We're a small start-up running deliveries for hill farms and growers' co-ops: vet supplies, soil samples, pump parts, often to fields with no road and no mains. I'd like you to design our own aircraft, a hybrid petrol-electric octocopter. We'll build 60 a year. The first few have to be with customers this season, so nothing should wait on big tooling. Aim for €12,000 each in parts and outside work.

It has to carry 7.5 kg for three-quarters of an hour, or fly four hours with no load when a co-op wants its crops looked at. The boxes already exist: up to 300 mm long, 250 wide and 330 tall, with four M4 threads on a 75 mm square in the lid. The generator should put 2.7 kW on a 50 V bus. One dead motor mustn't bring it down, and if the engine quits the pilot needs two minutes of power to land. Our permit stops at 30 kg take-off. Dry, keep it under 18 kg, because two people lift it off the trailer.

On the road it stands in a trailer box 1.6 m square and 0.65 m high inside. One person must be able to get it from packed to ready without tools and without loose parts to lose in the grass. Expect showers, dust, rough landings and spilt petrol. We have a general workshop with sheet-metal work, machining, welding, printing and plastics forming, and steady suppliers for castings, mouldings, composites, rubber, springs and circuit boards.

The designer's answer:

**1. Lift and power set the rotors**

I plan for 26 kg at take-off: 15.5 kg dry, 7.5 kg payload and 3 kg of fuel. That is 255 N, or 32 N a rotor.

- The rotor is a bought 8108 outrunner with a 716 mm folding propeller. It gives 65 N at 2 N m and 3,400 rpm. Eight give 520 N, twice the weight.
- Hover needs 32/65 × 2 = 0.98 N m at about 2,400 rpm, against 1.3 N m rated. That is 1.96 kW at the shafts, or 2.33 kW from the bus at 84% efficiency.
- If one motor dies, the three left that turn its way carry 42.5 N each to hold the heading, and its two neighbours up to about 48 N to keep the aircraft level. That takes up to 1.5 N m, over the rating but under the 2 N m peak, so the pilot lands at once.

**2. Four Y arms, two rotor planes**

- Four coaxial pairs would be compact, but they halve the swept area. Ideal hover power rises from 1.45 to 2.05 kW, which takes the bus load to about 3.0 kW. The generator gives 2.7.
- Eight separate arms in one plane need eight hinges and eight locks.
- Four arms that fork into two 436 mm branches need four. Neighbouring rotors stand 530 to 749 mm apart, so six of the eight neighbouring pairs overlap. Alternate motors therefore hang inverted, with the blade planes about 120 mm apart. The overlap is about 6% of a disc within an arm and 15% at the nose.

**3. Engine at the tail, box in the middle**

The engine hangs head down and reaches to 296 mm above the floor. In the middle it would take the room of a 330 mm box, so it goes to the tail. The payload plate sits 88 mm forward of centre and the battery 222 mm forward. By estimated masses, 7.5 × 88 + 1.2 × 222 = 926 kg mm nearly balances 3.5 × 284 = 994. Without a payload the centre of mass lies about 40 mm aft, and the rear rotors work harder.

The two tanks hang in notches either side of a 126 mm waist, centred fore and aft, so burning fuel doesn't shift the trim. Each holds about 2.5 litres, 3.7 kg in all. Four hours without a payload burn about 3 kg, and the rest is reserve.

**4. Frame and arms in aluminium**

Carbon laminate would be lighter. Aluminium sheet and stock tube serve the price and the season, and the stresses allow it.

- Two 2 mm 6061 plates stand 40 mm apart on turned posts. Two truss webs close the waist into a box.
- Branch tubes are 30 × 20 mm octagons with a 1.2 mm wall: 65 N × 390 mm gives about 45 MPa at the fork.
- Root tubes have a 2 mm wall because they also carry the landing. At 2 g on two legs, 255 N × 289 mm gives 88 MPa at the socket.
- Legs are 18 × 1.5 mm 7075 tube, leaning out 22°. The same landing puts 140 MPa in them.
- Forks, hinges, sockets, leg brackets and motor mounts are milled from 7075.

**5. A fold with nothing to lose**

Unplugging arms would mean six phase contacts an arm on every trip. These arms fold down instead, with their wires inside.

The pivot lies 25 mm under the tube's axis, so lift presses the end faces of the hinge together. At full thrust they hold 130 N × 370 mm = 48 N m. A spring plunger with a taper pin locks the arm open or folded, and each bush is offset 0.1 mm so the pin wedges the stop shut.

The fold stops at 75°. At 90° the front motor mounts would come 42 mm apart, centre to centre, and an 87 mm motor would strike the mount beside it.

A box hangs on four captive thumb screws, pressed into the payload plate. Plain M4 screws would take a key and add four loose parts. Springs lift the screws clear of the plate's underside, so the lid seats flat before they are turned.

Each tank cap hangs on a cord whose tab is glued to its tank strap. The cord's loop turns in a groove in the cap, so unscrewing doesn't wind it up. Lifting the cap off its neck takes about 80 mm of cord, and there are about 100.

**6. Engine, generator and battery**

- A bought 38 cc two-stroke gives 3.1 kW. The generator takes 2.85 N m at 10,000 rpm, or 2.98 kW, for 2.7 kW out. It also starts the engine, with 4 N m at peak.
- Its air gap is 0.3 mm. I estimate that an overhung bell would move by most of that under firing, so a third bearing sits in the stator carrier beside it.
- Four silicone isolators carry the engine plate.
- The throttle servo has 0.2 N m rated and covers 80° in 0.13 s. The return spring's torque must be measured against it.
- The battery holds 3.7 Ah at 44.4 V. Hover draws 53 A, so three minutes take 2.65 Ah.

**7. Wires and fuel lines**

- Three phase wires a motor run from a controller between the plates, through root tube, hinge and branch, with slack for the fold. The cable mouths in the hinge are rounded to 1.5 mm.
- Each controller has a 20 A fuse.
- The stop switch opens the battery's switch and the supply to pump, injector and ignition without software.
- Fuel leaves through the tank roofs, passes non-return valves, a tee and a filter to the pump, then a 3 bar regulator and the injector. A wall parts pump from boards. The boards come varnished, with sockets, solder pads and the cooling face masked, and the joints are brushed over once the wires are on.

**8. Making 60 a year**

- Laser-cut: plates, webs, cradles, foam pads and exhaust flats. The heat shield, cooling shroud, nose bracket and silencer bracket are also bent.
- Milled: arm fittings, mounts, tank caps. Turned: posts, hinge bushes, generator carrier. The generator bell is turned, milled and broached.
- Sawn and drilled: tubes, legs, silencer can. The header is mandrel-bent and the exhaust is TIG-welded.
- Nylon powder prints: splash wall, regulator clamp, antenna base.
- Tanks are rotomoulded in HDPE and the canopy is vacuum-formed in ASA. These are the only shaped tools, and the canopy needs 3° of draft.
- Bought: motors, propellers, engine, generator windings and magnets, controllers, battery, fuel fittings, plungers, captive screws, cap tethers.

**9. Assembly and service**

1. Bond and rivet the arms in a jig, then add motors and legs.
2. Fit controllers, posts and arms to the lower plate and pull the phase wires through.
3. Fit the webs and close the frame with the deck.
4. Build the power unit on its plate and slide it in from the tail. Four isolator screws, two P-clips, the cable ties and tape, a generator plug, a fuel coupling and the engine's looms free it again.
5. Fit boards, tanks, hoses and battery. Test without propellers, then fit canopy and propellers.

Two thumb screws and two nose screws free the canopy.

**10. Check against the brief**

- *7.5 kg payload:* met on thrust, 520 N against 255 N.
- *Boxes:* met. The plate is 384 mm above the floor, 54 mm more than the tallest box.
- *2.7 kW at 50 V:* to be tested. The engine has 4% over what the generator takes, and thinner air uses that up by about 400 m. The output at your highest field must be worked out before release, and a stronger engine chosen if it falls short.
- *45 minutes loaded, four hours empty:* to be tested. At 0.5 kg/kWh hover burns about 1.3 kg an hour. A poorer propeller could push hover past 2.7 kW, so a rotor goes on a thrust stand before the first flight.
- *One motor out; two minutes without the engine:* to be tested. Both rest on the same hover figure.
- *30 kg take-off, 18 kg dry:* to be weighed. The plan is 26 and 15.5 kg. Aluminium and wiring may bring the dry mass to about 17 kg, which leaves about 1.5 kg of fuel at full payload within 26 kg.
- *Trailer box:* met, about 1.40 × 1.25 × 0.57 m folded, in 1.6 × 1.6 × 0.65 m.
- *No tools, no loose parts:* met for arms and blades. The blades have no clips, so a hand keeps them along the tube while the arm goes down. Whether one person can manage is to be tried: plunger, arm and four blades may want more than two hands. If so, the branch tubes need captive blade clips, which aren't in the model. For the tank caps it is to be tested, as petrol could loosen the glue that holds their cords. For the box it is to be tested: its captive thumb screws need no key, but before release they must be tried by hand in the 40 mm gap above the payload plate and tested with 7.5 kg under the engine's shaking.
- *Showers, dust, petrol, rough landings:* not yet met for petrol, the rest to be tested. The boards are varnished, and the legs are sized for 2 g on two feet. The glue under the cap cords' tabs gets a pull test after a soak in petrol. Petrol also attacks the canopy's ASA and swells the EPDM of the feet and tube grommets, the chloroprene edge strips and the silicone engine isolators, so these materials must be changed for resistant ones; the model still has the old ones.
- *€12,000:* not costed. Aluminium for carbon, laser-cut sheet and bought motors serve it, but the whole parts list must be priced before release. Few shaped tools serve the season; that the first aircraft will make it isn't shown until the suppliers of tank mould, engine and generator give delivery times.

Other weak spots: the heat shield reaches only 55 mm either side of centre, so both tanks still see part of the header, and their temperature must be measured. Hiding the header from both is a need that the design misses. A wider flat sheet won't do it: the line from the exhaust port to the left tank's rear corner crosses the shield's plane about 160 mm from centre, outside the cradle's post, and the header's right-hand run looks past the frame's edge. Before release the shield must be made deeper and get side walls. Their shape has to be worked out with the engine's cooling air, their own resonance and the room that the power unit needs to slide in. The model doesn't have this yet and still shows the small shield. The silencer's first resonance is estimated at 260 Hz against firing at 167 Hz, so the first one gets a tap test.

design.py (build123d, millimetres) builds the pieces and their assembly, and ends with product, the parts list, where each made piece names the folder of its shop programs. Its other words: bodies: what moves as one, the first standing still; joins: how the copies of a body hold; joints: a tree, each at 0 in the pose drawn; stops: copies that meet at the end of a range; loops: pins that close a linkage; order: each copy with the way it comes from, and how far; show: about six seconds of the product at work; carries: the load of its use; yearly: how many are made in a year; spec: the ratings, loads, sizes and flows of such a product; drives: what moves each axis; tools: tool points with their payload; balances: it walks, flies, swims or balances; harnesses: wires and cables with their ends, holds and runs, cut to length. Part 1 of 4:

FILE: design.py
"""Petrol-electric octocopter: four folding Y arms, eight rotors in two planes, generator at the tail."""
import math

from build123d import *


CUT, KEEP = Mode.SUBTRACT, Mode.INTERSECT
X, AFT, Y, RIGHT, UP, DOWN = (1, 0, 0), (-1, 0, 0), (0, 1, 0), (0, -1, 0), (0, 0, 1), (0, 0, -1)

# ---- Layout: the nose is +x
ARM_Z = 450  # plane of the arms: the folded motors hang clear of the floor
FORK_X, FORK_FRONT_Y, FORK_REAR_Y = 374, 265, 306
ARMS = [(FORK_X, FORK_FRONT_Y, 45), (-FORK_X, FORK_REAR_Y, 135), (-FORK_X, -FORK_REAR_Y, 225), (FORK_X, -FORK_FRONT_Y, 315)]
BRANCH, BRANCH_ANGLE = 436, 45  # fork centre to rotor axis
PROP_ANGLES = [-69, -24, 23, 62, -57, -22, 20, 64]
CLEAR = {3: 3.4, 4: 4.5, 5: 5.5}  # ISO 273 medium clearance holes

TUBE_W, TUBE_H, TUBE_CORNER, TUBE_R = 30, 20, 6, 4
TUBE_WALL, ROOT_WALL = 1.2, 2  # the root tubes also carry the landing
GLUE, SOCKET_WALL, SOCKET_DEPTH, SOCKET_CHAMFER = 0.15, 2, 30, 7
SOCKET_W, SOCKET_H = TUBE_W + 2 * SOCKET_WALL, TUBE_H + 2 * SOCKET_WALL
LEAD_IN = 0.4

# ---- Fork and fold, along the root tube from the fork's centre
FORK_BRANCH, FORK_ROOT, FORK_FILLET, FORK_BORE = 46, 40, 5.5, 18
BRANCH_RIVETS, BRANCH_PIN = (21, 28), 39
STEM_RIVETS, KNUCKLE_PIN = (-16.5, -24, -34), -54
RIVET_D, PIN_D = 3, 2.4
SEAM, CHEEK_END, KNUCKLE_END = -45, -70, -78
CLEVIS_W, CHEEK_TOP, SPIGOT_WALL, HINGE_PLAY = 46, 4, 2.5, 0.05
HINGE_R, HINGE_Z, BUSH_D, FOLD = 17, -25, 8, 75  # pivot under the tube; the stop keeps the front arms' motors apart
STOP_LAND, HINGE_SCREW = 9, 45
HINGE_X, BELLY = SEAM - HINGE_R, HINGE_Z - STOP_LAND
MOUTH_R = 1.5  # the motor leads slide over these edges as the arm folds
PLUNGER_M, PLUNGER_L, PLUNGER_BOSS, PLUNGER_PIN, PLUNGER_STROKE = 10, 12, 16, 6, 7.5  # the fold's latch, under the fork
LOCK_BUSH_D, LOCK_BUSH_L, LOCK_SUNK, LOCK_TAPER = 10, 7, 1, 5  # the taper's half angle is self-locking
LOCK_DRAW = 0.1  # each bush is set off toward its stop, so that the pin wedges the stop faces shut
SOCKET_POSTS, SOCKET_POST_W, SOCKET_SCREW_Y = (-232, -283), 12, 10
SOCKET_MOUTH, ROOT_END = SOCKET_POSTS[0] + SOCKET_POST_W / 2, SOCKET_POSTS[1] - SOCKET_POST_W / 2
SOCKET_RIVET = sum(SOCKET_POSTS) / 2

# ---- Split clamps, legs and motor mounts
CLAMP_W, CLAMP_SPAN, CLAMP_SCREW_Y, CLAMP_GAP, CLAMP_EAR, CLAMP_WALL = 7, 50, 21, 0.5, 10.5, 5  # screws at 0.8 N m on root tubes, 0.5 on branches
CLAMP_ROOM = 0.2  # at each side of the tube, for the stock's scatter: the clamps seat on its top, bottom and bevels
RING_SPAN, RING_SCREW_Y = 43, 18  # the narrow second clamp under each motor
LEG_X, LEG_CLAMPS, LEG_LEAN, LEG_D, LEG_WALL = -113, (-20, 20), 22, 18, 1.5
LEG_TOP, LEG_BOSS_END, LEG_BOSS, LEG_SCREWS = 22, 52, 24, (31, 45)  # along the leg from the tube's axis
LEG_SLIT, LEG_SLIT_END = 1.5, 25  # the cross screws draw the boss shut on the leg
FOOT_D, FOOT_GRIP, LEG_BORE = 28, 20, 18.25
LEG_END = round((ARM_Z - FOOT_D / 2) / math.cos(math.radians(LEG_LEAN)), 1)
MOUNT_TOP, MOUNT_PAD, MOUNT_STRIP, MOUNT_CLAMP, MOUNT_RING = 14, 48, 26, -60, -32
MOUNT_PIN_Y, MOUNT_PIN_HOLE, TONGUE_END, TONGUE_W, TUBE_SHORT = 5, 3.3, 52, 11, 4

# ---- Outrunner 8108, heights from its base
MOTOR_D, MOTOR_H, MOTOR_HOLES = 87, 29, 25  # motor face: 4 x M4 on 25 x 25
BASE_D, BASE_H, BASE_HUB, STATOR_SEAT = 58, 6, 28, 30
STATOR_D, STATOR_Z, STATOR_H, SLOTS, COIL_IN, COIL_OUT = 81, 11, 8, 36, 30, 39
RING_Z, RING_H, RING_BORE, AIR_GAP, MAGNETS = 10, 14, 84.6, 0.3, 42
BEARING_BORE, BEARING_D, BEARING_W, BEARING_SPLIT, BEARING_Z = 15, 24, 5, 17.9, (6, 16)  # 6802
BASE_TOP = BEARING_Z[1] + BEARING_W
BELL_SPIGOT, BELL_WEB, BELL_WINDOWS, BELL_SPOKE = 1.5, 2, 6, 3
PILOT_D, PILOT_H, PROP_CIRCLE, PROP_SEAT = 18, 2, 23, 30  # propeller seat: 4 x M3 on a 23 circle

# ---- Folding carbon propeller 28.2 x 9.2
ROTOR_THRUST = 65  # newtons at the motor's peak torque
PROP_PITCH, BLADE_PIVOT, BLADE_BOLT, ROOT_D, ROOT_H = 234, 31, 6, 23, 6.3
HUB_L, HUB_W, HUB_NECK, HUB_FLOOR, HUB_TOP, HUB_PLATE = 82, 36, 8, 14, 21, 3
BLADE_FOLDS = [(-118, 118), (-114, 118)]  # upper and lower blades swing until they meet the hub
BLADE_LAND = 0.6  # thickness of the edges
BLADE_ROWS = [  # radius, leading edge, trailing edge, thickness, share of the pitch angle, rise
    (31, 10, -10, 5.4, 0, 0), (45, 12, -12, 5.4, 0, 0), (60, 14, -17, 5.4, 0.3, 0), (80, 16, -31, 5.2, 0.75, 0),
    (102, 17, -45, 5, 0.95, 0), (130, 17, -51, 4.8, 1, 0), (160, 17, -48, 4.5, 1, 0), (195, 17, -38, 4.2, 1, 0),
    (235, 16, -29, 3.8, 1, 0), (275, 15, -23, 3.3, 1, 0), (310, 14, -19, 2.9, 1, 0), (332, 14, -17, 2.6, 1, 0),
    (343, 12, -17, 2.4, 1, 1), (351, 3, -19, 2.2, 1, 4), (358, -11, -22, 1.8, 1, 9)]

# ---- Frame
PLATE, FRAME_GAP = 2, 40
FLOOR_Z, DECK_Z = ARM_Z - FRAME_GAP / 2, ARM_Z + FRAME_GAP / 2 + PLATE  # top faces of the two plates
BELLY_Z = FLOOR_Z - PLATE
TAIL_X, NOSE_X, FRAME_Y, NOTCH_X, WAIST_Y, BAY_X, BAY_Y = -346, 300, 158, 129, 63, -201, 104
DECK_NOTCH_X, FLOOR_NOTCH_X, CABLE_WAY = -176, -188, (166, 0, 13, 64)
EDGING_T, EDGING_LIP, EDGING_L = 0.8, 2.5, 90
TANK_EDGING_L, TANK_EDGING_Y = 64, 120
POST_D, POST_THREAD = 8, 10
CRADLE_POSTS, NOSE_POST = [(-137, 151), (137, 151)], (286, 45)
PLAIN_POSTS = [(-319, 148), (-194, 60)]
TAB, TAB_PLAY = 12, 0.2
WAIST_WEB_Y, WAIST_SCREWS = 58.5, (-102, -34, 34, 102)  # these webs are screwed to both plates and close the waist into a box
TRUSS_T, TRUSS_POST, TRUSS_BAR, TRUSS_RELIEF, TRUSS_TAP = 6, 8, 4, 2, 8
CHEEK_WEB, CHEEK_WEB_AT, CHEEK_ANGLE, CHEEK_TABS = 46, (267, 88), -36.4, (-13, 13)
NOSE_WEB, NOSE_WEB_X, NOSE_TABS = 108, 295, (-24, 24)
CRADLE_SCREWS, SHIELD_SCREWS = [(-20, 51), (20, 51)], [(-165, -20), (-165, 20)]
COVER_SIZE, SPLASH_X, SPLASH_SIZE = (82, 112, 1), -100, (2, 110, 28)
PAYLOAD_X, PAYLOAD_POSTS, PAYLOAD_PLATE, PAYLOAD_HOLES = 88, (84, 100), (98, 114, 4), 75  # forward of the middle, to balance the engine
BOX_SCREW_D, BOX_KNOB_D, BOX_KNOB_H, BOX_SCREW_LIFT = 8, 13, 10, 10  # captive thumb screws for the box: shank in the plate, knob, and its height when loose

# ---- Tanks and canopy
TANK_L, TANK_W, TANK_Y, TANK_CORNER, TANK_R = 250, 124, 129, 21, 6
TANK_H, TANK_WALL, PAD = 95, 3, 4
TANK_Z = BELLY_Z + PAD
BUMPER_X, BUMPER_SIZE = 65, (70, 34, 6)  # foam between tank and waist
NECK_X, NECK_D, NECK_H, NECK_PITCH, NECK_HOLE, NECK_FLANGE = -101, 30, 11, 1.5, 25, 2  # filler neck M30 x 1.5
CAP_D, CAP_H, CAP_DEPTH, CAP_FLUTES = 44, 25, 15, 8
SEAL_CORD, SEAL_BORE, SEAL_DEPTH = 2, 35, 1.7  # the cap stops on the neck's flange with its O-ring squeezed 15 %
STRAP_X, STRAP_W, STRAP_T = -9, 22, 1.2
OUTLET_X, OUTLET_Y, OUTLET_D = 40, 83, 11  # in the tank's roof, above the fuel and outboard of the boards
NOSE_BRACKET_X, NOSE_BRACKET_W, NOSE_BRACKET_T, NOSE_BRACKET_TOP = 279, 122, 1.5, 7
LEDGE_W, LEDGE_RELIEF, LEDGE_ROOT = 40, 2, 301  # the canopy's rim rests on this tongue of the bracket
CANOPY_WALL, CANOPY_RIM, CANOPY_ROOF, CANOPY_EDGE_R, CANOPY_DRAFT = 1.35, DECK_Z + NOSE_BRACKET_T, 562, 8, 3
CANOPY_PLAN = [(-167, 65, 16), (-105, 83, 150), (24, 99, 60), (157, 187, 42), (308, 76, 26)]  # x, half width, corner radius
CANOPY_SIDE = [(470, 0), (490, 1.3), (510, 3), (535, 7), (554, 15.5), (568, 27)]  # height, inset of the flanks
ROOF_LINE = [(-190, CANOPY_ROOF, 0), (202, CANOPY_ROOF, 60), (330, 516, 0)]  # x, height, radius
RIDGE_TOP, RIDGE_LEAN, RIDGE_R, RIDGE_ZS = 570, 35, 8, (514, 574)
RIDGE_LINE = [(-112, 559, 0), (-30, RIDGE_TOP, 300), (198, RIDGE_TOP, 60), (299, 525, 0)]
RIDGE_PLAN = [(-120, 13, 0), (195, 66, 150), (262, 53, 60), (310, 24, 0)]
CANOPY_ARCH_Z, CANOPY_ARCH_X = 531, 129  # the skirt is cut away over the tanks
THUMB_AT, NOSE_SCREW_Y, NOSE_SCREW_Z = (-106, 42), 54, 487

# ---- Engine bay. The engine's own origin is where crank and cylinder axes cross
ENGINE_AT = (-284, 14, 440)
ISOLATORS, ISOLATOR_D, ISOLATOR_H = [(-338, 116), (-240, 119)], 30, 20
ENGINE_PLATE_Z, ENGINE_PLATE_T, ENGINE_PLATE_FRONT, ENGINE_PLATE_Y = DECK_Z + ISOLATOR_H, 3, -219, 132
ENGINE_WINDOWS = [(-282, 95, 70, 19), (-283, 23, 86, 41), (-283, -73, 70, 54)]
ENGINE_LUGS, STAY_BOLT = [(-36, 55), (36, 55), (4, -36)], (-339, -8)
WIDE_WASHER = (15, 5.3, 2)  # DIN 7349 M5: outside, bore, thickness
STAY_HOLE = 9  # takes up 2 mm each way of the welded exhaust's scatter
CAGE_WEB_AT, CAGE_WEB, CAGE_WEB_H, CAGE_TABS = (-289, 110), 64, 15, (-25, 25)
BORE, STROKE, CON_ROD, CRANK_D, KEY_W = 40, 30, 52, 12, 3  # 38 cc
PISTON_Z = -math.sqrt(CON_ROD ** 2 - (STROKE / 2) ** 2)
CASE_FACE, CYLINDER_FOOT, PORT_FACE, MAIN_BEARING_Y = -48, -30, 34, 14
GEN_STACK, GEN_RING_H, GEN_SHOULDER, GEN_HUB_END = 24, 32, 38, 52  # two lengths, then two heights from the crankcase's face
GEN_SPIGOT, GEN_SPOKE, GEN_HUB_D, PORT_GASKET = 3.5, 5, 26, 0.5
GEN_BEARING_D, GEN_BEARING_W, GEN_BEARING_SPLIT = 21, 5, 14.9  # 6801: keeps the generator's air gap; the crank floats lengthwise in it
CRANK_TAPER, TAPER_SHORT = 1 / 5, 1.5  # the nut, at 12 N m, draws the generator's bell on to the taper
INTAKE_Z, INTAKE_ANGLE, INTAKE_FACE, INTAKE_BORE, PORT_SCREWS = -54, 190, 42, 16, 19
BUTTERFLY_X, THROTTLE_L, THROTTLE_TRAVEL, SERVO_Z, SERVO_SCREWS = 50, 98, 80, 24, (-28, 14)
INJECTOR_BARB = (78, -42, 22)
SCREEN_Y, SCREEN_XS, SCREEN_ZS, SCREEN_T, SCREEN_SCREWS = 22, (28, 74), (-6, 60), 1.5, [(38, 0), (62, 0)]  # between silencer and servo
EXHAUST_Z, EXHAUST_FLANGE, HEADER_D, HEADER_WALL, HEADER_R = -62, 4, 22, 1, 44
HEADER_BENDS, HEADER_TAIL = [(38, 28, 155), (128, -39, 101)], 36  # feed, turn, bend
CAN_D, CAN_L, CAN_WALL, CAN_END = 50, 146, 1, 1.5
TAILPIPE_D, TAILPIPE_L, TAILPIPE_AT = 18, 40, 100
BRACE_T, BRACE_H, BRACE_TOE, BRACE_NOTCH = 2, 54, 8, 23  # the silencer bracket's foot, forked round the throttle body's neck
BRACE_KNEE, BRACE_ANGLE, BRACE_ROOT = 20, 40, 9  # its bend, and the straight after it
BRACE_WELD, BRACE_GAP = (10, 65), 0.15  # its seam, along the can
SHROUD_T, SHROUD_BACK, SHROUD_Z, SHROUD_SCREW = 1, 66, (-98, -34), (25, -90)
SHROUD_FLOOR_Z, SHROUD_FLOOR_Y, SHROUD_FLOOR_W = -101, 32, 64  # the floor turns the fan's air into the fins
SHIELD_X, SHIELD_W, SHIELD_L, SHIELD_DROP = -130, 110, 56, 70
REGULATOR_AT, REGULATOR_D, COLLAR_D, COLLAR_H = (-366, 128), 36, 54, 10
COLLAR_SCREWS, PINCH_X = [(36, 3), (50, 3)], 25
HOSE_D, HOSE_BORE, BARB, FUEL_WAY = 6, 3, 7, 2
TEE_AT, FILTER_X, PUMP_AT = (-213, 14), -181, (-135, 8)
FUEL_Z = DECK_Z + 42  # the suction line stands clear of the shaking engine plate
VALVE_AT, VALVE_ANGLE, VALVE_D, VALVE_L = (7, 32), 62, 9, 7  # from the tee
CLIP_XS, CLIP_Y, CLIP_Z, CLIP_D, CLIP_REACH, CLIP_T = (24, -24), -8, 42, 9, 9, 1.2  # the pressure hose's clips on the crankcase
COUPLING_AT, COUPLING_ANGLE = (-434, 127, 416), 20
GNSS_AT, GNSS_D, GNSS_H, GNSS_SCREWS, GNSS_FOOT = (-168, 128), 36, 48, [(-24, -15), (24, -15)], 5

# ---- Electrics
ESC_X, ESC_YS, ESC_SIZE, ESC_SCREWS = 86, (42, 14, -14, -42), (60, 25, 16), [(-22, 0), (22, 0)]
BOARD_T, BOARD_LIFT, BOARD_MARGIN = 1.6, 6, 4.5
BOARD_Z = DECK_Z + BOARD_LIFT
RECTIFIER, DISTRIBUTION, CONTROLLER, BATTERY_BOARD = (-68, 0, 58, 112), (8, 0, 88, 112), (80, 0, 48, 84), (165, -111, 62, 72)  # the middle, length, width
SPREADER, THERMAL_PAD = (26, 78, 5), 1.2  # the board squeezes the pad to 1
WIRE_HOLE, PHASE_PADS, LINK_PADS = 4.4, [(-22, -32), (-22, -6), (-22, 20)], [(22, 7), (22, -7)]
FEED_PADS, BATTERY_PADS = [(-8, 7), (-8, -7)], [(-15, -49), (-1, -49)]
PACK_PADS, BUS_PADS = [(25, 22), (25, 8)], [(-25, 22), (-25, 8)]
TRAY_X, DAMPERS, DAMPER_D, DAMPER_H = 134, (34, 84), 10, 12
PILOT_SIZE, PILOT_SCREWS = (44, 72, 20), [(0, -28), (0, 28)]
TRAY_Z = DECK_Z + DAMPER_H
BATTERY_X, BATTERY_SIZE, BATTERY_STRAP_Y = 222, (86, 140, 46), 30
RADIO_AT, RADIO_SIZE = (232, 0), (56, 36, 16)
IGNITION_AT, IGNITION_SIZE = (-280, 130), (56, 34, 22)
PUMP_SIZE, PUMP_SCREWS = (40, 30, 50), [(-13, 0), (13, 0)]
WHIP_AT, WHIP_NUT, STOP_X = (307, -85), 2, -10
PLUGS = {"MR30": (12, 5.8, 6), "AS150": (25.3, 12.3, 14), "SMA": (8.3, 8.3, 4), "Micro-Fit 2x1": (4.2, 7.2, 6), "Micro-Fit 2x2": (7.2, 7.2, 6),
         **{f"JST GH {n}": (1.25 * n + 1.6, 4.5, 3) for n in (2, 4, 6, 10)}}
ESC_SOCKET = ("MR30", (ESC_SIZE[0] / 2, 0, 10), X, Y)  # plug, mouth, way out, row of pins
BATTERY_SOCKET = ("AS150", (14, -BATTERY_SIZE[1] / 2, 30), RIGHT, X)
PUMP_SOCKET = ("Micro-Fit 2x1", (8, 0, PUMP_SIZE[2]), UP, X)
IGNITION_SOCKET = ("Micro-Fit 2x2", (IGNITION_SIZE[0] / 2, 0, 13), X, Y)
INJECTOR_SOCKET = ("Micro-Fit 2x1", (INJECTOR_BARB[0], -25, 0), DOWN, X)
RADIO_SOCKETS = {"data": ("JST GH 6", (-RADIO_SIZE[0] / 2, 0, 10), AFT, Y), "aerial": ("SMA", (8, -RADIO_SIZE[1] / 2, 8), RIGHT, X)}
PILOT_SOCKETS = {name: (f"JST GH {pins}", (x, y, PILOT_SIZE[2]), UP, RIGHT) for name, pins, x, y in
                 [("motors", 10, -16, 10), ("power", 6, -16, -10), ("engine", 4, -16, -26), ("gnss", 6, 16, 20), ("radio", 6, 16, 0), ("battery", 6, 16, -20)]}
DECK_TIES, TIE_BRIDGE = [(-168, -26), (-160, 36), (86, -51)], 8
RAIL_TIES, WAIST_TIES = [(-238, BAY_Y + 2), (-332, BAY_Y + 2)], [(-72, WAIST_Y - 3), (72, WAIST_Y - 3)]


# ======== Sketches and features that many pieces share

def both(points):
    """Each point and its mirror image across the centre line."""
    return [(p[0], side * p[1], *p[2:]) for p in points for side in (1, -1)]


def all_round(half):
    """A whole outline from its left half."""
    return half + [(p[0], -p[1], *p[2:]) for p in reversed(half)]


def corners(length, width, x=0, y=0):
    return [(x + i * length / 2, y + j * width / 2) for i in (-1, 1) for j in (-1, 1)]


def shifted(points, at):
    return [(at[0] + x, at[1] + y) for x, y in points]


def outline(points, radius=0, plane=Plane.XY):
    """A polygon with rounded corners; a third number in a point is that corner's own radius."""
    if sum(a[0] * b[1] - a[1] * b[0] for a, b in zip(points, points[1:] + points[:1])) < 0:
        points = points[::-1]
    with BuildSketch(plane) as sketch:
        Polygon(*[p[:2] for p in points], align=None)
        for p in points:
            if r := (p[2] if len(p) > 2 else radius):
                fillet(sketch.vertices().sort_by_distance((p[0], p[1], 0))[0], r)
    return sketch.sketch


def octagon(grow, plane, radius=None, wider=0):
    """The tube's section, grown all round."""
    y, z, c = TUBE_W / 2 + grow + wider, TUBE_H / 2 + grow, TUBE_CORNER + grow * (2 - math.sqrt(2)) + wider
    half = [(-y, z - c), (c - y, z), (y - c, z), (y, z - c)]
    return outline(all_round(half), TUBE_R + grow if radius is None else radius, plane)


def rod(d, start, end, mode=Mode.ADD):
    """A round boss or bore between two points."""
    way = Vector(end) - Vector(start)
    with BuildSketch(Plane(start, z_dir=way)) as sketch:
        Circle(d / 2)
    extrude(sketch.sketch, way.length, mode=mode)


def pad(xs, ys, zs, radius=0, mode=Mode.ADD):
    """A rectangular boss or pocket, with its upright edges rounded."""
    points = [(xs[0], ys[0]), (xs[1], ys[0]), (xs[1], ys[1]), (xs[0], ys[1])]
    extrude(outline(points, radius, Plane.XY.offset(zs[0])), zs[1] - zs[0], mode=mode)


def about(size, middle=0):
    return middle - size / 2, middle + size / 2


def turned(profile, mode=Mode.ADD, at=(0, 0, 0), axis=(0, 0, 1)):
    """Revolves (radius, height) about an axis."""
    spindle = Plane(at, z_dir=axis)
    revolve(outline(profile, plane=Plane(at, spindle.x_dir, -spindle.y_dir)), Axis(at, axis), mode=mode)


def holes(d, points, z0, z1):
    with BuildSketch(Plane.XY.offset(z0)) as sketch:
        with Locations(*points):
            Circle(d / 2)
    extrude(sketch.sketch, z1 - z0, mode=CUT)


def countersink(d, at, into):
    """The seat of an ISO 10642 head."""
    head = 2.24 * d
    with Locations(Plane(at, z_dir=into).location):
        Cone(head / 2, d / 2, (head - d) / 2, align=(Align.CENTER, Align.CENTER, Align.MIN), mode=CUT)


def ring(outside, bore, z0, z1):
    with BuildPart() as piece:
        turned([(bore / 2, z0), (outside / 2, z0), (outside / 2, z1), (bore / 2, z1)])
    return piece.part


def point(place, *local):
    """A point of a placed piece, in the product's frame."""
    return [round(v, 3) for v in (place * Pos(*local)).position]


def way(place, *local):
    """A direction of a placed piece, in the product's frame."""
    return [round(v, 6) for v in (place * Pos(*local)).position - place.position]


def facing(at, out):
    """The place of a screw whose head looks along out."""
    return Plane(at, z_dir=out).location


OVER = Rot(180, 0, 0)
ENGINE = Pos(*ENGINE_AT)
GENERATOR = ENGINE * Pos(0, CASE_FACE, 0) * Rot(90, 0, 0)
INTAKE_PORT = Rot(0, 0, INTAKE_ANGLE) * Pos(INTAKE_FACE, 0, INTAKE_Z)
INTAKE = ENGINE * INTAKE_PORT
THROTTLE = INTAKE * Pos(BUTTERFLY_X, 0, 0)
EXHAUST = ENGINE * Pos(PORT_FACE, 0, EXHAUST_Z)
BRACE = INTAKE * Plane.YZ.offset(EXHAUST_FLANGE).location
BRACE_WING = Pos(BRACE_KNEE, 0, 0) * Rot(0, -BRACE_ANGLE, 0)
WAIST_WEBS = [Pos(0, side * WAIST_WEB_Y) for side in (1, -1)]
CHEEK_WEBS = [Pos(CHEEK_WEB_AT[0], side * CHEEK_WEB_AT[1]) * Rot(0, 0, side * CHEEK_ANGLE) for side in (1, -1)]
SOCKET_SCREWS = [tuple(point(Pos(x, y) * Rot(0, 0, angle), u, v, 0)[:2]) for x, y, angle in ARMS for u, v in both([(u, SOCKET_SCREW_Y) for u in SOCKET_POSTS])]
BOARD_SCREWS = [p for x, y, length, width in (RECTIFIER, DISTRIBUTION, CONTROLLER, BATTERY_BOARD) for p in corners(length - 2 * BOARD_MARGIN, width - 2 * BOARD_MARGIN, x, y)]
ESCS = [Pos(end * ESC_X, end * y, FLOOR_Z) * Rot(0, 0, 90 - 90 * end) for end, y in
        [(1, ESC_YS[1]), (1, ESC_YS[0]), (-1, ESC_YS[3]), (-1, ESC_YS[2]), (-1, ESC_YS[1]), (-1, ESC_YS[0]), (1, ESC_YS[3]), (1, ESC_YS[2])]]
SOCKET_X, SOCKET_PITCH = 18, 20.5  # the speed controllers' sockets under the distribution board
ESC_SOCKETS = [(math.copysign(SOCKET_X, esc.position.X), esc.position.Y * SOCKET_PITCH / (ESC_YS[0] - ESC_YS[1])) for esc in ESCS]
UNDER_SCREWS = [tuple(point(esc, *p, 0)[:2]) for esc in ESCS for p in ESC_SCREWS] + shifted(ESC_SCREWS, RADIO_AT)
CLINCH_HOLE, STANDOFF_HOLE = 4.2, 4.2  # shanks of M3 self-clinching nuts and standoffs


# ======== Arms

def make_root_tube():
    end = KNUCKLE_END + SOCKET_DEPTH
    with BuildPart() as tube:
        extrude(octagon(0, Plane.YZ.offset(ROOT_END)), end - ROOT_END)
        extrude(octagon(-ROOT_WALL, Plane.YZ.offset(ROOT_END)), end - ROOT_END, mode=CUT)
        holes(RIVET_D + 0.1, [(SOCKET_RIVET, 0)], 0, TUBE_H)
        holes(PIN_D + 0.1, [(KNUCKLE_PIN, 0)], 0, TUBE_H)
    return tube.part


def make_branch_tube():
    """The holes for the tips of the mount's screws go through both walls, so one tube serves upright and inverted motors."""
    start = FORK_BRANCH - SOCKET_DEPTH
    with BuildPart() as tube:
        extrude(octagon(0, Plane.YZ.offset(start)), BRANCH - TUBE_SHORT - start)
        extrude(octagon(-TUBE_WALL, Plane.YZ.offset(start)), BRANCH, mode=CUT)
        holes(RIVET_D + 0.1, [(x, 0) for x in BRANCH_RIVETS], 0, TUBE_H)
        holes(PIN_D + 0.1, [(BRANCH_PIN, 0)], 0, TUBE_H)
        holes(MOUNT_PIN_HOLE, both([(BRANCH + MOUNT_CLAMP, MOUNT_PIN_Y)]), -TUBE_H, TUBE_H)
    return tube.part


GROMMET_T, GROMMET_BORE, GROMMET_SLIT = 2, 6.4, 1
GROMMET_X = BRANCH - TUBE_SHORT - GROMMET_T


def make_tube_grommet():  # slit, so that it goes into the tube's mouth after the lead is threaded
    with BuildPart() as grommet:
        extrude(octagon(-TUBE_WALL, Plane.XY), GROMMET_T)
        holes(GROMMET_BORE, [(0, 0)], 0, GROMMET_T)
        pad(about(GROMMET_SLIT), (0, TUBE_H), (0, GROMMET_T), mode=CUT)
    return grommet.part


FORK_RIVETS = [p for x in BRANCH_RIVETS for p in ((x, 0), (0, x))] + [(x / math.sqrt(2), x / math.sqrt(2)) for x in STEM_RIVETS]


def fork_plan():
    """The fork's outline, with its branches along +x and +y."""
    h, stem = SOCKET_W / 2, Rot(0, 0, BRANCH_ANGLE)
    knee = h * math.tan(math.radians(BRANCH_ANGLE / 2))
    half = [(h, FORK_BRANCH), (-h, FORK_BRANCH), (-h, knee, FORK_FILLET), tuple((stem * Pos(-FORK_ROOT, h)).position)[:2]]
    return [(h, h, FORK_FILLET), *half, *[(p[1], p[0], *p[2:]) for p in reversed(half)]]


def make_fork():
    limbs = [(0, FORK_BRANCH), (2 * BRANCH_ANGLE, FORK_BRANCH), (180 + BRANCH_ANGLE, FORK_ROOT)]
    mouths = [Plane.YZ.rotated((0, 0, angle)).offset(reach) for angle, reach in limbs]
    with BuildPart() as fork:
        extrude(outline(fork_plan()), SOCKET_H / 2, both=True)
        rims = fork.edges().group_by(Axis.Z)
        chamfer([e for e in rims[0] + rims[-1] if all(abs(m.to_local_coords(e.center()).Z) > 0.1 for m in mouths)], SOCKET_CHAMFER)
        for mouth in mouths:
            extrude(octagon(GLUE, mouth), -SOCKET_DEPTH, mode=CUT)
            rod(FORK_BORE, mouth.origin, mouth.z_dir * -2, CUT)  # cable way
        holes(RIVET_D + 0.1, FORK_RIVETS, 0, SOCKET_H)
        holes(PIN_D + 0.1, [(BRANCH_PIN, 0), (0, BRANCH_PIN)], 0, SOCKET_H)
    return fork.part


def cable_mouth(part):
    """The edges of the cable way in a stop face of the fold."""
    wires = [wire for face in part.faces().filter_by(Axis.X) if abs(face.center().X - SEAM) < 0.01 for wire in face.inner_wires()]
    return [e for wire in wires for e in wire.edges()]


PIVOT = Pos(HINGE_X, 0, HINGE_Z)
FOLDED = PIVOT * Rot(0, FOLD, 0)
PLUNGER = facing((SEAM, 0, HINGE_Z), X)
LOCK_SEATS = [PIVOT * facing((HINGE_R, 0, LOCK_DRAW), X), FOLDED * facing((HINGE_R, 0, -LOCK_DRAW), X)]  # open and folded
LOCK_DEPTH = LOCK_SUNK + LOCK_BUSH_L


def make_hinge_clevis():
    """The moving half of the fold: a spigot for the fork, two cheeks, and a stop flange that carries the plunger."""
    y, top = CLEVIS_W / 2, SOCKET_H / 2
    inner, spigot = SOCKET_W / 2 + HINGE_PLAY, SOCKET_DEPTH - 0.5
    flange = [(-y, BELLY), (y, BELLY), (y, CHEEK_TOP), (y - top + CHEEK_TOP, top), (top - CHEEK_TOP - y, top), (-y, CHEEK_TOP)]
    with BuildPart() as clevis:
        extrude(outline(flange, 0, Plane.YZ.offset(CHEEK_END)), -FORK_ROOT - CHEEK_END)
        pad((CHEEK_END, SEAM), (-inner, inner), (BELLY, top), mode=CUT)
        extrude(octagon(0, Plane.YZ.offset(-FORK_ROOT)), spigot)
        extrude(octagon(-SPIGOT_WALL, Plane.YZ.offset(SEAM), TUBE_R + 0.5), -SEAM, mode=CUT)
        fillet(cable_mouth(clevis), MOUTH_R)
        holes(RIVET_D + 0.1, [(x, 0) for x in STEM_RIVETS], 0, top)
        for d, mode in ((PLUNGER_BOSS, Mode.ADD), (PLUNGER_M, CUT)):
            rod(d, PLUNGER.position, point(PLUNGER, 0, 0, PLUNGER_L), mode)
        rod(CLEAR[5], PIVOT.position, (HINGE_X, y, HINGE_Z), CUT)
        countersink(5, (HINGE_X, y, HINGE_Z), RIGHT)
        rod(5, PIVOT.position, (HINGE_X, -y, HINGE_Z), CUT)
    return clevis.part


def make_hinge_knuckle():
    """The fixed half: its end face takes the lift, the flat under its heel stops the fold."""
    y, top, c = SOCKET_W / 2, SOCKET_H / 2, SOCKET_CHAMFER
    heel = (SEAM, HINGE_Z - HINGE_R * math.tan(math.radians(FOLD / 2)), HINGE_R + 1)
    side = [(KNUCKLE_END, top), (SEAM, top), heel, tuple((FOLDED * Pos(HINGE_R, 0, -STOP_LAND)).position)[::2], (KNUCKLE_END, -top)]
    with BuildPart() as knuckle:
        extrude(outline(side, 0, Plane.XZ), y, both=True)
        chamfer(knuckle.edges().filter_by(Axis.X).group_by(Axis.Z)[-1], c)
        extrude(octagon(GLUE, Plane.YZ.offset(KNUCKLE_END)), SOCKET_DEPTH, mode=CUT)
        extrude(octagon(-SPIGOT_WALL, Plane.YZ.offset(SEAM), TUBE_R + 0.5), -SOCKET_DEPTH, mode=CUT)
        fillet(cable_mouth(knuckle), MOUTH_R)
        rod(BUSH_D, (HINGE_X, -y, HINGE_Z), (HINGE_X, y, HINGE_Z), CUT)
        for seat in LOCK_SEATS:
            rod(LOCK_BUSH_D, point(seat, 0, 0, -LOCK_DEPTH), point(seat, 0, 0, 1), CUT)
        holes(PIN_D + 0.1, [(KNUCKLE_PIN, 0)], 0, top)
    return knuckle.part


def lock_radius(z):
    """Of the plunger's tapered pin, z outward from the stop face."""
    return PLUNGER_PIN / 2 + (z + LOCK_SUNK) * math.tan(math.radians(LOCK_TAPER))


def make_lock_bush():  # n6
    r = LOCK_BUSH_D / 2 + 0.01
    with BuildPart() as bush:
        turned([(lock_radius(z) + LOCK_DRAW, z) for z in (-LOCK_SUNK, -LOCK_DEPTH)] + [(r - LEAD_IN, -LOCK_DEPTH), (r, LEAD_IN - LOCK_DEPTH), (r, -LOCK_SUNK)])
    return bush.part


PLUNGER_HEX, PLUNGER_COLLAR, KNOB_D = 5, (7, 8.5), 18


def make_plunger_body():  # its spring is inside
    with BuildPart() as body:
        rod(PLUNGER_M, (0, 0, 0.5), (0, 0, PLUNGER_L))
        with BuildSketch(Plane.XY.offset(PLUNGER_L)):
            RegularPolygon(6, 6, major_radius=False)
        extrude(amount=PLUNGER_HEX)
        holes(PLUNGER_PIN + 0.04, [(0, 0)], 0, PLUNGER_L + PLUNGER_HEX)
        holes(7.6, [(0, 0)], PLUNGER_COLLAR[0] - 1, PLUNGER_COLLAR[1] + PLUNGER_STROKE)
    return body.part


def make_plunger_pin():
    """With its knob. Seated in the bush, it has 1 mm of stroke left for wear"""
    r, tip, knob = PLUNGER_PIN / 2, 0.5 - PLUNGER_STROKE, PLUNGER_L + PLUNGER_HEX + 1
    with BuildPart() as pin:
        turned([(0, tip), (lock_radius(tip), tip, 0.6), (r, -LOCK_SUNK), (r, knob), (5, knob), (5, knob + 7, 2), (KNOB_D / 2, knob + 9), (KNOB_D / 2, knob + 14, 3), (0, knob + 14)])
        rod(7.5, (0, 0, PLUNGER_COLLAR[0]), (0, 0, PLUNGER_COLLAR[1]))
    return pin.part


BUSH_L, BUSH_BORE, BUSH_PLAY = SOCKET_W + 2 * HINGE_PLAY, 5.1, 0.04


def make_hinge_bush():
    r = (BUSH_D - BUSH_PLAY) / 2
    with BuildPart() as bush:
        turned([(0, 0), (r - LEAD_IN, 0), (r, LEAD_IN), (r, BUSH_L - LEAD_IN), (r - LEAD_IN, BUSH_L), (0, BUSH_L)])
        holes(BUSH_BORE, [(0, 0)], 0, BUSH_L)
    return bush.part


SOCKET_TAP, SOCKET_FILLET = 8.5, 7.5


def make_root_socket():  # between the plates
    with BuildPart() as socket:
        pad((ROOT_END, SOCKET_MOUTH), about(SOCKET_W), about(SOCKET_H))
        for x in SOCKET_POSTS:
            pad(about(SOCKET_POST_W, x), about(SOCKET_W), about(FRAME_GAP))
        fillet(socket.edges().filter_by(Axis.Y).sort_by_distance((SOCKET_RIVET, 0, 0))[:4], SOCKET_FILLET)
        for side in (1, -1):
            holes(4, both([(x, SOCKET_SCREW_Y) for x in SOCKET_POSTS]), side * FRAME_GAP / 2, side * (FRAME_GAP / 2 - SOCKET_TAP))
        extrude(octagon(GLUE, Plane.YZ.offset(ROOT_END)), SOCKET_MOUTH - ROOT_END, mode=CUT)
        holes(RIVET_D + 0.1, [(SOCKET_RIVET, 0)], 0, SOCKET_H)
    return socket.part


def clamp_plan(x, z, span):
    with BuildSketch(Plane.XY.offset(z)) as sketch:
        with Locations((x, 0)):
            SlotOverall(span, CLAMP_W, rotation=90)
    return sketch.sketch


def clamp_cap(span, screw_y):
    top, shoulder = TUBE_H / 2 + CLAMP_WALL, screw_y - 4
    half = [(span / 2, CLAMP_GAP), (span / 2, CLAMP_EAR), (shoulder, CLAMP_EAR, 3), (shoulder - top + CLAMP_EAR, top, 6)]
    with BuildPart() as cap:
        extrude(outline(half + [(-p[0], *p[1:]) for p in reversed(half)], 0, Plane.YZ), CLAMP_W / 2, both=True)
        extrude(clamp_plan(0, 0, span), top + 1, mode=KEEP)
        extrude(octagon(0, Plane.YZ, wider=CLAMP_ROOM), CLAMP_W, both=True, mode=CUT)
        holes(CLEAR[3], both([(0, screw_y)]), 0, top)
    return cap.part


def make_clamp_cap():
    return clamp_cap(CLAMP_SPAN, CLAMP_SCREW_Y)


def make_ring_cap():
    return clamp_cap(RING_SPAN, RING_SCREW_Y)


LEG = Rot(0, 180 - LEG_LEAN, 0)  # its z runs down the leg
SADDLE_DEPTH, SPINE_W = 16, 38


def make_leg_bracket():
    ends = LEG_CLAMPS[1] + CLAMP_W / 2
    lean = math.radians(LEG_LEAN)
    foot = [tuple((LEG * Pos(side * LEG_BOSS / 2, 0, LEG_BOSS_END)).position)[::2] for side in (1, -1)]
    roots = [(x + (z + SADDLE_DEPTH) * math.tan(lean), -SADDLE_DEPTH) for x, z in foot]
    with BuildPart() as bracket:
        for x in LEG_CLAMPS:
            pad(about(CLAMP_W, x), about(CLAMP_SPAN), (-SADDLE_DEPTH, -CLAMP_GAP))
        inner = LEG_CLAMPS[1] - CLAMP_W / 2
        spine = [(-ends, -CLAMP_GAP), (-ends, -SADDLE_DEPTH), (ends, -SADDLE_DEPTH), (ends, -CLAMP_GAP), (inner, -CLAMP_GAP),
                 (inner, -TUBE_H / 2 - 1, 7.5), (-inner, -TUBE_H / 2 - 1, 7.5), (-inner, -CLAMP_GAP)]
        extrude(outline(spine, 0, Plane.XZ), SPINE_W / 2, both=True)
        boss = [(-ends, -SADDLE_DEPTH), (roots[0][0] + 8 * math.tan(lean), -SADDLE_DEPTH - 8, 10), *foot, (ends, foot[1][1] + (foot[1][0] - ends) / math.tan(lean), 10), (ends, -SADDLE_DEPTH)]
        extrude(outline(boss, 0, Plane.XZ), LEG_BOSS / 2, both=True)
        extrude(octagon(0, Plane.YZ, wider=CLAMP_ROOM), ends, both=True, mode=CUT)
        holes(3, both([(x, CLAMP_SCREW_Y) for x in LEG_CLAMPS]), -SADDLE_DEPTH, 0)
        rod(LEG_BORE, point(LEG, 0, 0, LEG_TOP), point(LEG, 0, 0, LEG_BOSS_END + 1), CUT)
        for z in LEG_SCREWS:
            rod(CLEAR[4], point(LEG, 0, -LEG_BOSS, z), point(LEG, 0, LEG_BOSS, z), CUT)
        with BuildSketch(Plane(LEG).offset(LEG_SLIT_END)):
            Rectangle(3 * LEG_BOSS, LEG_SLIT)
        extrude(amount=LEG_BOSS_END, mode=CUT)
    return bracket.part


def make_leg():
    with BuildPart() as leg:
        rod(LEG_D, (0, 0, LEG_TOP), (0, 0, LEG_END))
        holes(LEG_D - 2 * LEG_WALL, [(0, 0)], LEG_TOP, LEG_END)
        for z in LEG_SCREWS:
            rod(CLEAR[4], (0, -LEG_D, z), (0, LEG_D, z), CUT)
    return leg.part


def make_foot():
    with BuildPart() as foot:
        turned([(0, 0), (LEG_D / 2, 0), (LEG_D / 2, -FOOT_GRIP), (FOOT_D / 2 - 2, -FOOT_GRIP), (FOOT_D / 2, -FOOT_GRIP + 4), (FOOT_D / 2, FOOT_D / 2, FOOT_D / 2 - 0.1), (0, FOOT_D / 2)])
    return foot.part


MOUNT_SADDLES = [(MOUNT_CLAMP, CLAMP_SPAN, CLAMP_SCREW_Y), (MOUNT_RING, RING_SPAN, RING_SCREW_Y)]


def make_motor_mount():
    """A plate on the tube's flat, with two clamp saddles and a tongue for the lead's tie."""
    seat = TUBE_H / 2
    with BuildPart() as mount:
        with BuildSketch(Plane.XY.offset(seat)) as plan:
            Circle(MOUNT_PAD / 2)
            Rectangle(-MOUNT_CLAMP, MOUNT_STRIP, align=(Align.MAX, Align.CENTER))
            SlotOverall(2 * TONGUE_END, TONGUE_W)
            Rectangle(-MOUNT_RING, RING_SPAN, align=(Align.MAX, Align.CENTER))
            for x, span, _ in MOUNT_SADDLES:
                with Locations((x, 0)):
                    SlotOverall(span, CLAMP_W, rotation=90)
            on_pad = [v for v in plan.vertices() if abs(math.hypot(v.X, v.Y) - MOUNT_PAD / 2) < 0.01]
            fillet(on_pad + [v for v in plan.vertices() if abs(abs(v.Y) - MOUNT_STRIP / 2) < 0.01], 3.5)
        extrude(amount=MOUNT_TOP - seat)
        for x, span, screw_y in MOUNT_SADDLES:
            extrude(clamp_plan(x, CLAMP_GAP, span), seat - CLAMP_GAP)
            holes(3, both([(x, screw_y)]), 0, MOUNT_TOP)
        extrude(octagon(0, Plane.YZ, wider=CLAMP_ROOM), MOUNT_CLAMP - CLAMP_W, mode=CUT)
        holes(3, both([(MOUNT_CLAMP, MOUNT_PIN_Y)]), 0, MOUNT_TOP)
        holes(12, [(0, 0)], seat, MOUNT_TOP)  # drain
        holes(CLEAR[4], corners(MOTOR_HOLES, MOTOR_HOLES), seat, MOUNT_TOP)
        for p in corners(MOTOR_HOLES, MOTOR_HOLES):
            countersink(4, (*p, seat), (0, 0, 1))
    return mount.part


# ======== The bought motors, and the generator

BASE_VENTS, BASE_VENT_D, BASE_LAND = [(22, 0), (0, 22), (-22, 0), (0, -22)], 8, 21.5


def carrier_profile(top):
    """Flange, stator shoulder and hub of a motor base or the generator's carrier."""
    return [(BASE_D / 2 - LEAD_IN, 0), (BASE_D / 2, LEAD_IN), (BASE_D / 2, BASE_H), (STATOR_SEAT / 2, BASE_H), (STATOR_SEAT / 2, STATOR_Z),
            (BASE_HUB / 2 - 0.03, STATOR_Z), (BASE_HUB / 2 - 0.03, top - LEAD_IN), (BASE_HUB / 2 - 0.03 - LEAD_IN, top)]


def base_bore():
    r, low = BEARING_D / 2, BEARING_Z[0] + BEARING_W
    return [(r + LEAD_IN, BASE_TOP), (r, BASE_TOP - LEAD_IN), (r, BEARING_Z[1]), (BASE_LAND / 2, BEARING_Z[1]), (BASE_LAND / 2, low), (r, low), (r, LEAD_IN), (r + LEAD_IN, 0)]


def make_motor_base():
    with BuildPart() as base:
        turned(carrier_profile(BASE_TOP) + base_bore())
        holes(4, corners(MOTOR_HOLES, MOTOR_HOLES), 0, BASE_H)
        holes(BASE_VENT_D, BASE_VENTS, 0, BASE_H)
    return base.part


CARRIER_TOP, CARRIER_BORE, CARRIER_REGISTER, CARRIER_LAND = STATOR_Z + GEN_STACK, 20, 4, 19
GEN_BEARING_Z = CARRIER_TOP - GEN_BEARING_W


def carrier_bores():
    """The seat of the 6801 bearing and the register for the crankcase, each from its mouth to the land between them."""
    seat, r, land = GEN_BEARING_D / 2, CARRIER_BORE / 2, CARRIER_LAND / 2
    return ([(seat + LEAD_IN, CARRIER_TOP), (seat, CARRIER_TOP - LEAD_IN), (seat, GEN_BEARING_Z), (land, GEN_BEARING_Z)],
            [(r + LEAD_IN, 0), (r, LEAD_IN), (r, CARRIER_REGISTER), (land, CARRIER_REGISTER)])


def make_generator_carrier():  # centred on the crankcase's spigot
    seat, register = carrier_bores()
    with BuildPart() as carrier:
        turned(carrier_profile(CARRIER_TOP) + seat + register[::-1])
        holes(CLEAR[4], BASE_VENTS, 0, BASE_H)
        for p in BASE_VENTS:
            countersink(4, (*p, BASE_H), (0, 0, -1))
    return carrier.part


def wound_stator(stack):
    """A laminated star with a coil on each tooth."""
    with BuildPart() as stator:
        with BuildSketch(Plane.XY.offset(STATOR_Z)):
            Circle(COIL_IN - 1)
            with PolarLocations(COIL_IN + 5, SLOTS):
                Rectangle(14, 3)
            Circle(STATOR_D / 2, mode=KEEP)
            Circle(BASE_HUB / 2, mode=CUT)
        extrude(amount=stack)
        with BuildSketch(Plane.XY.offset(STATOR_Z - 2)):
            with PolarLocations((COIL_IN + COIL_OUT) / 2, SLOTS):
                Rectangle(COIL_OUT - COIL_IN, 4.4)
        extrude(amount=stack + 4)
    return stator.part


def magnet_ring(stack, height):
    with BuildPart() as rotor:
        with BuildSketch(Plane.XY.offset(STATOR_Z)):
            with PolarLocations(STATOR_D / 2 + AIR_GAP + 1, MAGNETS):
                Rectangle(2, 4.8)
        extrude(amount=stack)
        turned([(RING_BORE / 2, RING_Z), (MOTOR_D / 2, RING_Z), (MOTOR_D / 2, RING_Z + height), (RING_BORE / 2, RING_Z + height)])
    return rotor.part


def bell_windows(z, inner=COIL_IN - 1, outer=COIL_OUT, spoke=BELL_SPOKE):
    with BuildSketch(Plane.XY.offset(z)) as sketch:
        Circle(outer)
        Circle(inner, mode=CUT)
        with PolarLocations(outer / 2, BELL_WINDOWS):
            Rectangle(outer + 2, spoke, mode=CUT)
        fillet(sketch.vertices(), 2.5)
    return sketch.sketch


def bell_profiles(rim, lap, boss_d, boss_z, hub_d, hub_z):
    """The turned outline of a bell: its inner side from the bore to the rim, and its outer side back."""
    spigot, under, top = RING_BORE / 2 - 0.03, rim - lap, rim + BELL_WEB
    inner = [(boss_d / 2, boss_z), (boss_d / 2, under), (spigot - LEAD_IN, under), (spigot, under + LEAD_IN), (spigot, rim), (MOTOR_D / 2, rim)]
    outer = [(MOTOR_D / 2, top - 1), (MOTOR_D / 2 - 1, top), (hub_d / 2, top), (hub_d / 2, hub_z)]
    return inner, outer


MOTOR_BELL = bell_profiles(RING_Z + RING_H, BELL_SPIGOT, 17.6, BASE_TOP, PROP_SEAT, MOTOR_H)
GENERATOR_BELL = bell_profiles(RING_Z + GEN_RING_H, GEN_SPIGOT, GEN_HUB_D, GEN_SHOULDER, GEN_HUB_D, GEN_HUB_END)
BELL_POCKET = (17, 27, 2)  # lightening between the spokes: radii and depth


def make_motor_bell():
    r = BEARING_BORE / 2
    with BuildPart() as bell:
        turned([(r, BASE_TOP), *MOTOR_BELL[0], *MOTOR_BELL[1], (r + LEAD_IN, MOTOR_H), (r, MOTOR_H - LEAD_IN)])
        extrude(bell_windows(BASE_TOP), MOTOR_H, mode=CUT)
        extrude(bell_windows(RING_Z + RING_H + BELL_WEB, *BELL_POCKET[:2]), -BELL_POCKET[2], mode=CUT)
        holes(3, PROP_SCREWS, BASE_TOP, MOTOR_H)
    return bell.part


KEYWAY_TOP = 7  # the key only times the magnets to the crank; the taper carries the torque


def taper_radius(z):
    """Of the crankshaft's taper, z from the crankcase's face."""
    return (CRANK_D - (z - GEN_SHOULDER) * CRANK_TAPER) / 2


GENERATOR_BORE = [(taper_radius(z), z) for z in (GEN_SHOULDER, GEN_HUB_END)]


def make_generator_bell():
    with BuildPart() as bell:
        turned([GENERATOR_BORE[0], *GENERATOR_BELL[0], *GENERATOR_BELL[1], GENERATOR_BORE[1]])
        extrude(bell_windows(GEN_SHOULDER, 20, spoke=GEN_SPOKE), GEN_HUB_END, mode=CUT)
        pad((0, KEYWAY_TOP), about(KEY_W), (GEN_SHOULDER, GEN_HUB_END), mode=CUT)
    return bell.part


PROP_SCREWS = corners(PROP_CIRCLE / math.sqrt(2), PROP_CIRCLE / math.sqrt(2))


def make_motor_shaft():  # with its retainer; its head is the propeller's pilot
    r, pilot, low, top = BEARING_BORE / 2, PILOT_D / 2 - 0.02, BEARING_Z[0], MOTOR_H + PILOT_H
    with BuildPart() as shaft:
        turned([(5.5, low - 2), (r + 1.2, low - 2), (r + 1.2, low), (r, low), (r, MOTOR_H), (pilot, MOTOR_H), (pilot, top - LEAD_IN), (pilot - LEAD_IN, top), (5.5, top)])
    return shaft.part


# ======== Bought: propellers

def hub_oval(z):
    tip = HUB_L / 2 - BLADE_PIVOT
    flank = (BLADE_PIVOT ** 2 + HUB_W ** 2 / 4 - tip ** 2) / (HUB_W - 2 * tip)
    x, y = BLADE_PIVOT * flank / (flank - tip), tip * (flank - HUB_W / 2) / (flank - tip)
    with BuildSketch(Plane.XY.offset(z)) as sketch:
        with BuildLine():
            for s in (1, -1):
                ThreePointArc((s * x, -s * y), (s * HUB_L / 2, 0), (s * x, s * y))
                ThreePointArc((s * x, s * y), (0, s * HUB_W / 2), (-s * x, s * y))
        make_face()
    return sketch.sketch


BLADE_BOLTS = [(BLADE_PIVOT, 0), (-BLADE_PIVOT, 0)]


def make_propeller_hub():
    with BuildPart() as hub:
        rod(PROP_SEAT, (0, 0, 0), (0, 0, HUB_TOP))
        extrude(hub_oval(HUB_NECK), HUB_FLOOR - HUB_NECK)
        holes(PILOT_D, [(0, 0)], 0, PILOT_H + 0.5)
        holes(14, [(0, 0)], 0, HUB_TOP)
        holes(3.2, PROP_SCREWS, 0, HUB_TOP)
        holes(5, BLADE_BOLTS, 0, HUB_TOP)
    return hub.part


def make_hub_plate():
    with BuildPart() as plate:
        extrude(hub_oval(0), HUB_PLATE)
        with BuildSketch():
            SlotOverall(44, 8)
        extrude(amount=HUB_PLATE, mode=CUT)
        holes(CLEAR[3], PROP_SCREWS, 0, HUB_PLATE)
        holes(BLADE_BOLT + 0.1, BLADE_BOLTS, 0, HUB_PLATE)
    return plate.part

def camber_point(row, hand, s, lift=0):
    """The point at share s of the chord, lift above the camber line. hand: 1 anticlockwise, -1 clockwise."""
    radius, lead, trail, _, share, rise = row
    y = lead + (trail - lead) * s
    camber = 0.14 * share * (lead - trail) * s * (1 - s)
    return radius - BLADE_PIVOT, hand * y, rise + y * share * PROP_PITCH / (2 * math.pi * radius) + camber + lift


def aerofoil(row, hand):
    """A NACA four-digit thickness on the camber line."""
    shares = [0, 0.02, 0.07, 0.16, 0.3, 0.46, 0.64, 0.82, 1]
    half = [BLADE_LAND / 2 + 5 * (row[3] - BLADE_LAND) * (0.2969 * s ** 0.5 - 0.126 * s - 0.3516 * s ** 2 + 0.2843 * s ** 3 - 0.1036 * s ** 4) for s in shares]
    back, face = ([Vector(camber_point(row, hand, s, side * t)) for s, t in zip(shares, half)] for side in (1, -1))
    knots = [s ** 0.7 for s in shares]
    return Face(Wire([Edge.make_spline(back, parameters=knots), Edge.make_line(back[-1], face[-1]), Edge.make_spline(face, parameters=knots), Edge.make_line(face[0], back[0])]))


def blade_stations(count=44):
    """Rows at even steps on a smooth curve through the blade's rows."""
    rates = [[(v - u) / (b[0] - a[0]) for u, v in zip(a, b)] for a, b in zip(BLADE_ROWS, BLADE_ROWS[1:])]
    slopes = [rates[0], *([2 * p * q / (p + q) if p * q > 0 else 0 for p, q in zip(a, b)] for a, b in zip(rates, rates[1:])), rates[-1]]
    stations = []
    for i in range(count):
        radius = BLADE_PIVOT + (BLADE_ROWS[-1][0] - BLADE_PIVOT) * i / (count - 1)
        k = max(sum(row[0] < radius for row in BLADE_ROWS[:-1]) - 1, 0)
        h = BLADE_ROWS[k + 1][0] - BLADE_ROWS[k][0]
        t = (radius - BLADE_ROWS[k][0]) / h
        stations.append([(1 + 2 * t) * (1 - t) ** 2 * a + t * (1 - t) ** 2 * h * p + t * t * (3 - 2 * t) * b + t * t * (t - 1) * h * q
                         for a, b, p, q in zip(BLADE_ROWS[k], BLADE_ROWS[k + 1], slopes[k], slopes[k + 1])])
    return stations


def blade(hand):
    with BuildPart() as piece:
        loft([aerofoil(row, hand) for row in blade_stations()])
        turned([(0, -ROOT_H / 2), (ROOT_D / 2, -ROOT_H / 2), (ROOT_D / 2, ROOT_H / 2), (0, ROOT_H / 2)])
        holes(BLADE_BOLT + 0.2, [(0, 0)], -ROOT_H, ROOT_H)
    return piece.part


def make_upper_blade():
    return blade(-1)


def make_lower_blade():
    return blade(1)


# ======== Canopy and tanks

def inset_plan(half, flank, ends, z, wall=0):
    """The outline through half, drawn in by flank along its sides and by ends at nose and tail."""
    points = all_round(half)
    lines = []
    for a, b in zip(points, points[1:] + points[:1]):
        along = Vector(b[0] - a[0], b[1] - a[1]).normalized()
        inward = Vector(along.Y, -along.X)
        lines.append((inward, inward.dot(Vector(a[:2])) + (ends if a[0] == b[0] else flank)))
    drawn = []
    for (m, c), (n, d), p in zip(lines[-1:] + lines[:-1], lines, points):
        turn = m.X * n.Y - m.Y * n.X
        drawn.append(((c * n.Y - d * m.Y) / turn, (m.X * d - n.X * c) / turn, p[2] and p[2] + math.copysign(wall, turn)))
    return outline(drawn, 0, Plane.XY.offset(z))


def roof_profile(line, wall):
    """All that lies wall under a roof line of (x, z, radius)."""
    slopes = [math.atan2(b[1] - a[1], b[0] - a[0]) for a, b in zip(line, line[1:])]
    points = []
    for (x, z, r), before, after in zip(line, slopes[:1] + slopes, slopes + slopes[-1:]):
        step, mean = wall / math.cos((after - before) / 2), (after + before) / 2
        points.append((x + step * math.sin(mean), z - step * math.cos(mean), r and r - wall))
    return outline([(points[0][0], FLOOR_Z), *points, (points[-1][0], FLOOR_Z)], 0, Plane.XZ)


def roof_rim(part):
    edges = [e for f in part.faces() if f.normal_at().Z > 0.85 for e in f.edges()]
    return [e for e in edges if sum(e.is_same(other) for other in edges) == 1]


def canopy_body(wall=0):
    """The canopy as a solid; with wall, the room under it, which is also its forming tool."""
    sections, foot = [], CANOPY_SIDE[0][0]
    for k, (z, inset) in enumerate(CANOPY_SIDE):
        low, high = CANOPY_SIDE[max(k - 1, 0)], CANOPY_SIDE[min(k + 1, len(CANOPY_SIDE) - 1)]
        slope = (high[1] - low[1]) / (high[0] - low[0])
        sections.append(inset_plan(CANOPY_PLAN, inset + wall * math.hypot(1, slope), (z - foot) * math.tan(math.radians(CANOPY_DRAFT)) + wall, z, wall))
    lean = math.radians(RIDGE_LEAN)
    with BuildPart() as ridge:
        loft([inset_plan(RIDGE_PLAN, (z - CANOPY_ROOF) * math.tan(lean) + wall / math.cos(lean), 0, z, wall) for z in RIDGE_ZS])
        extrude(roof_profile(RIDGE_LINE, wall), 250, both=True, mode=KEEP)
        fillet([e for e in roof_rim(ridge) if abs(e.center().Y) > 1], RIDGE_R - wall)
    with BuildPart() as body:
        loft(sections)
        extrude(roof_profile(ROOF_LINE, wall), 250, both=True, mode=KEEP)
        fillet(roof_rim(body), CANOPY_EDGE_R - wall)
        add(ridge.part)
    return body.part


NOSE_WALL_X = CANOPY_PLAN[-1][0] - (NOSE_SCREW_Z - CANOPY_SIDE[0][0]) * math.tan(math.radians(CANOPY_DRAFT))
NOSE_WALL = Pos(NOSE_WALL_X, 0, NOSE_SCREW_Z) * Rot(0, 90 - CANOPY_DRAFT, 0)  # its z points out of the nose


def make_canopy():
    with BuildPart() as canopy:
        add(canopy_body())
        pad((-400, 400), (-400, 400), (FLOOR_Z, CANOPY_RIM), mode=CUT)
        pad((-400, CANOPY_ARCH_X), (-400, 400), (FLOOR_Z, CANOPY_ARCH_Z), mode=CUT)
        add(canopy_body(CANOPY_WALL), mode=CUT)
        holes(5, both([THUMB_AT]), CANOPY_ROOF - 5, CANOPY_ROOF + 1)
        for x, y in both([(0, NOSE_SCREW_Y)]):
            rod(4, point(NOSE_WALL, x, y, -5), point(NOSE_WALL, x, y, 1), CUT)
    return canopy.part


def bent_strip(line, t, plane):
    """The section of a sheet with one bend: line is its outer face, and turns left."""
    a, b, c = (Vector(p) for p in line)
    m, n = (Vector(-v.Y, v.X).normalized() for v in (b - a, c - b))
    inner = [c + n * t, b + (m + n) * (t / (1 + m.dot(n))), a + m * t]
    return outline([(p.X, p.Y, r) for p, r in zip([a, b, c, *inner], (0, 2 * t, 0, 0, t, 0))], 0, plane)


def nose_bracket_line():
    x, _, z = point(NOSE_WALL, -NOSE_BRACKET_TOP, 0, -CANOPY_WALL)
    return [(NOSE_BRACKET_X, DECK_Z), (x + (z - DECK_Z) * math.tan(math.radians(CANOPY_DRAFT)), DECK_Z), (x, z)]


def make_nose_bracket():
    with BuildPart() as bracket:
        extrude(bent_strip(nose_bracket_line(), NOSE_BRACKET_T, Plane.XZ), NOSE_BRACKET_W / 2, both=True)
        pad((LEDGE_ROOT, NOSE_WALL_X + 5), about(LEDGE_W + 2 * LEDGE_RELIEF), (DECK_Z, CANOPY_ROOF), mode=CUT)
        pad((LEDGE_ROOT, CANOPY_PLAN[-1][0]), about(LEDGE_W), (DECK_Z, CANOPY_RIM))
        holes(CLEAR[4], both([NOSE_POST]), DECK_Z, DECK_Z + 5)
        for x, y in both([(0, NOSE_SCREW_Y)]):
            rod(CLINCH_HOLE, point(NOSE_WALL, x, y, -5), point(NOSE_WALL, x, y, 1), CUT)
    return bracket.part


def tank_body(wall=0):
    """The tank as a solid, which is also its mould's cavity; with wall, the room for the fuel."""
    x, y, c = TANK_L / 2 - wall, TANK_W / 2 - wall, TANK_CORNER - wall * (2 - math.sqrt(2))
    with BuildPart() as body:
        extrude(outline(all_round([(-x, y - c), (c - x, y), (x - c, y), (x, y - c)]), TANK_R + 2 - wall, Plane.XY.offset(wall)), TANK_H - 2 * wall)
        rims = body.edges().group_by(Axis.Z)
        fillet(rims[0] + rims[-1], TANK_R - wall)
    return body.part


def tank(side):
    with BuildPart() as piece:
        add(tank_body())
        add(tank_body(TANK_WALL), mode=CUT)
        holes(NECK_HOLE, [(NECK_X, 0)], TANK_H / 2, TANK_H)
        holes(OUTLET_D, [(OUTLET_X, side * (OUTLET_Y - TANK_Y))], TANK_H / 2, TANK_H)
    return piece.part


def make_left_tank():
    return tank(1)


def make_right_tank():
    return tank(-1)
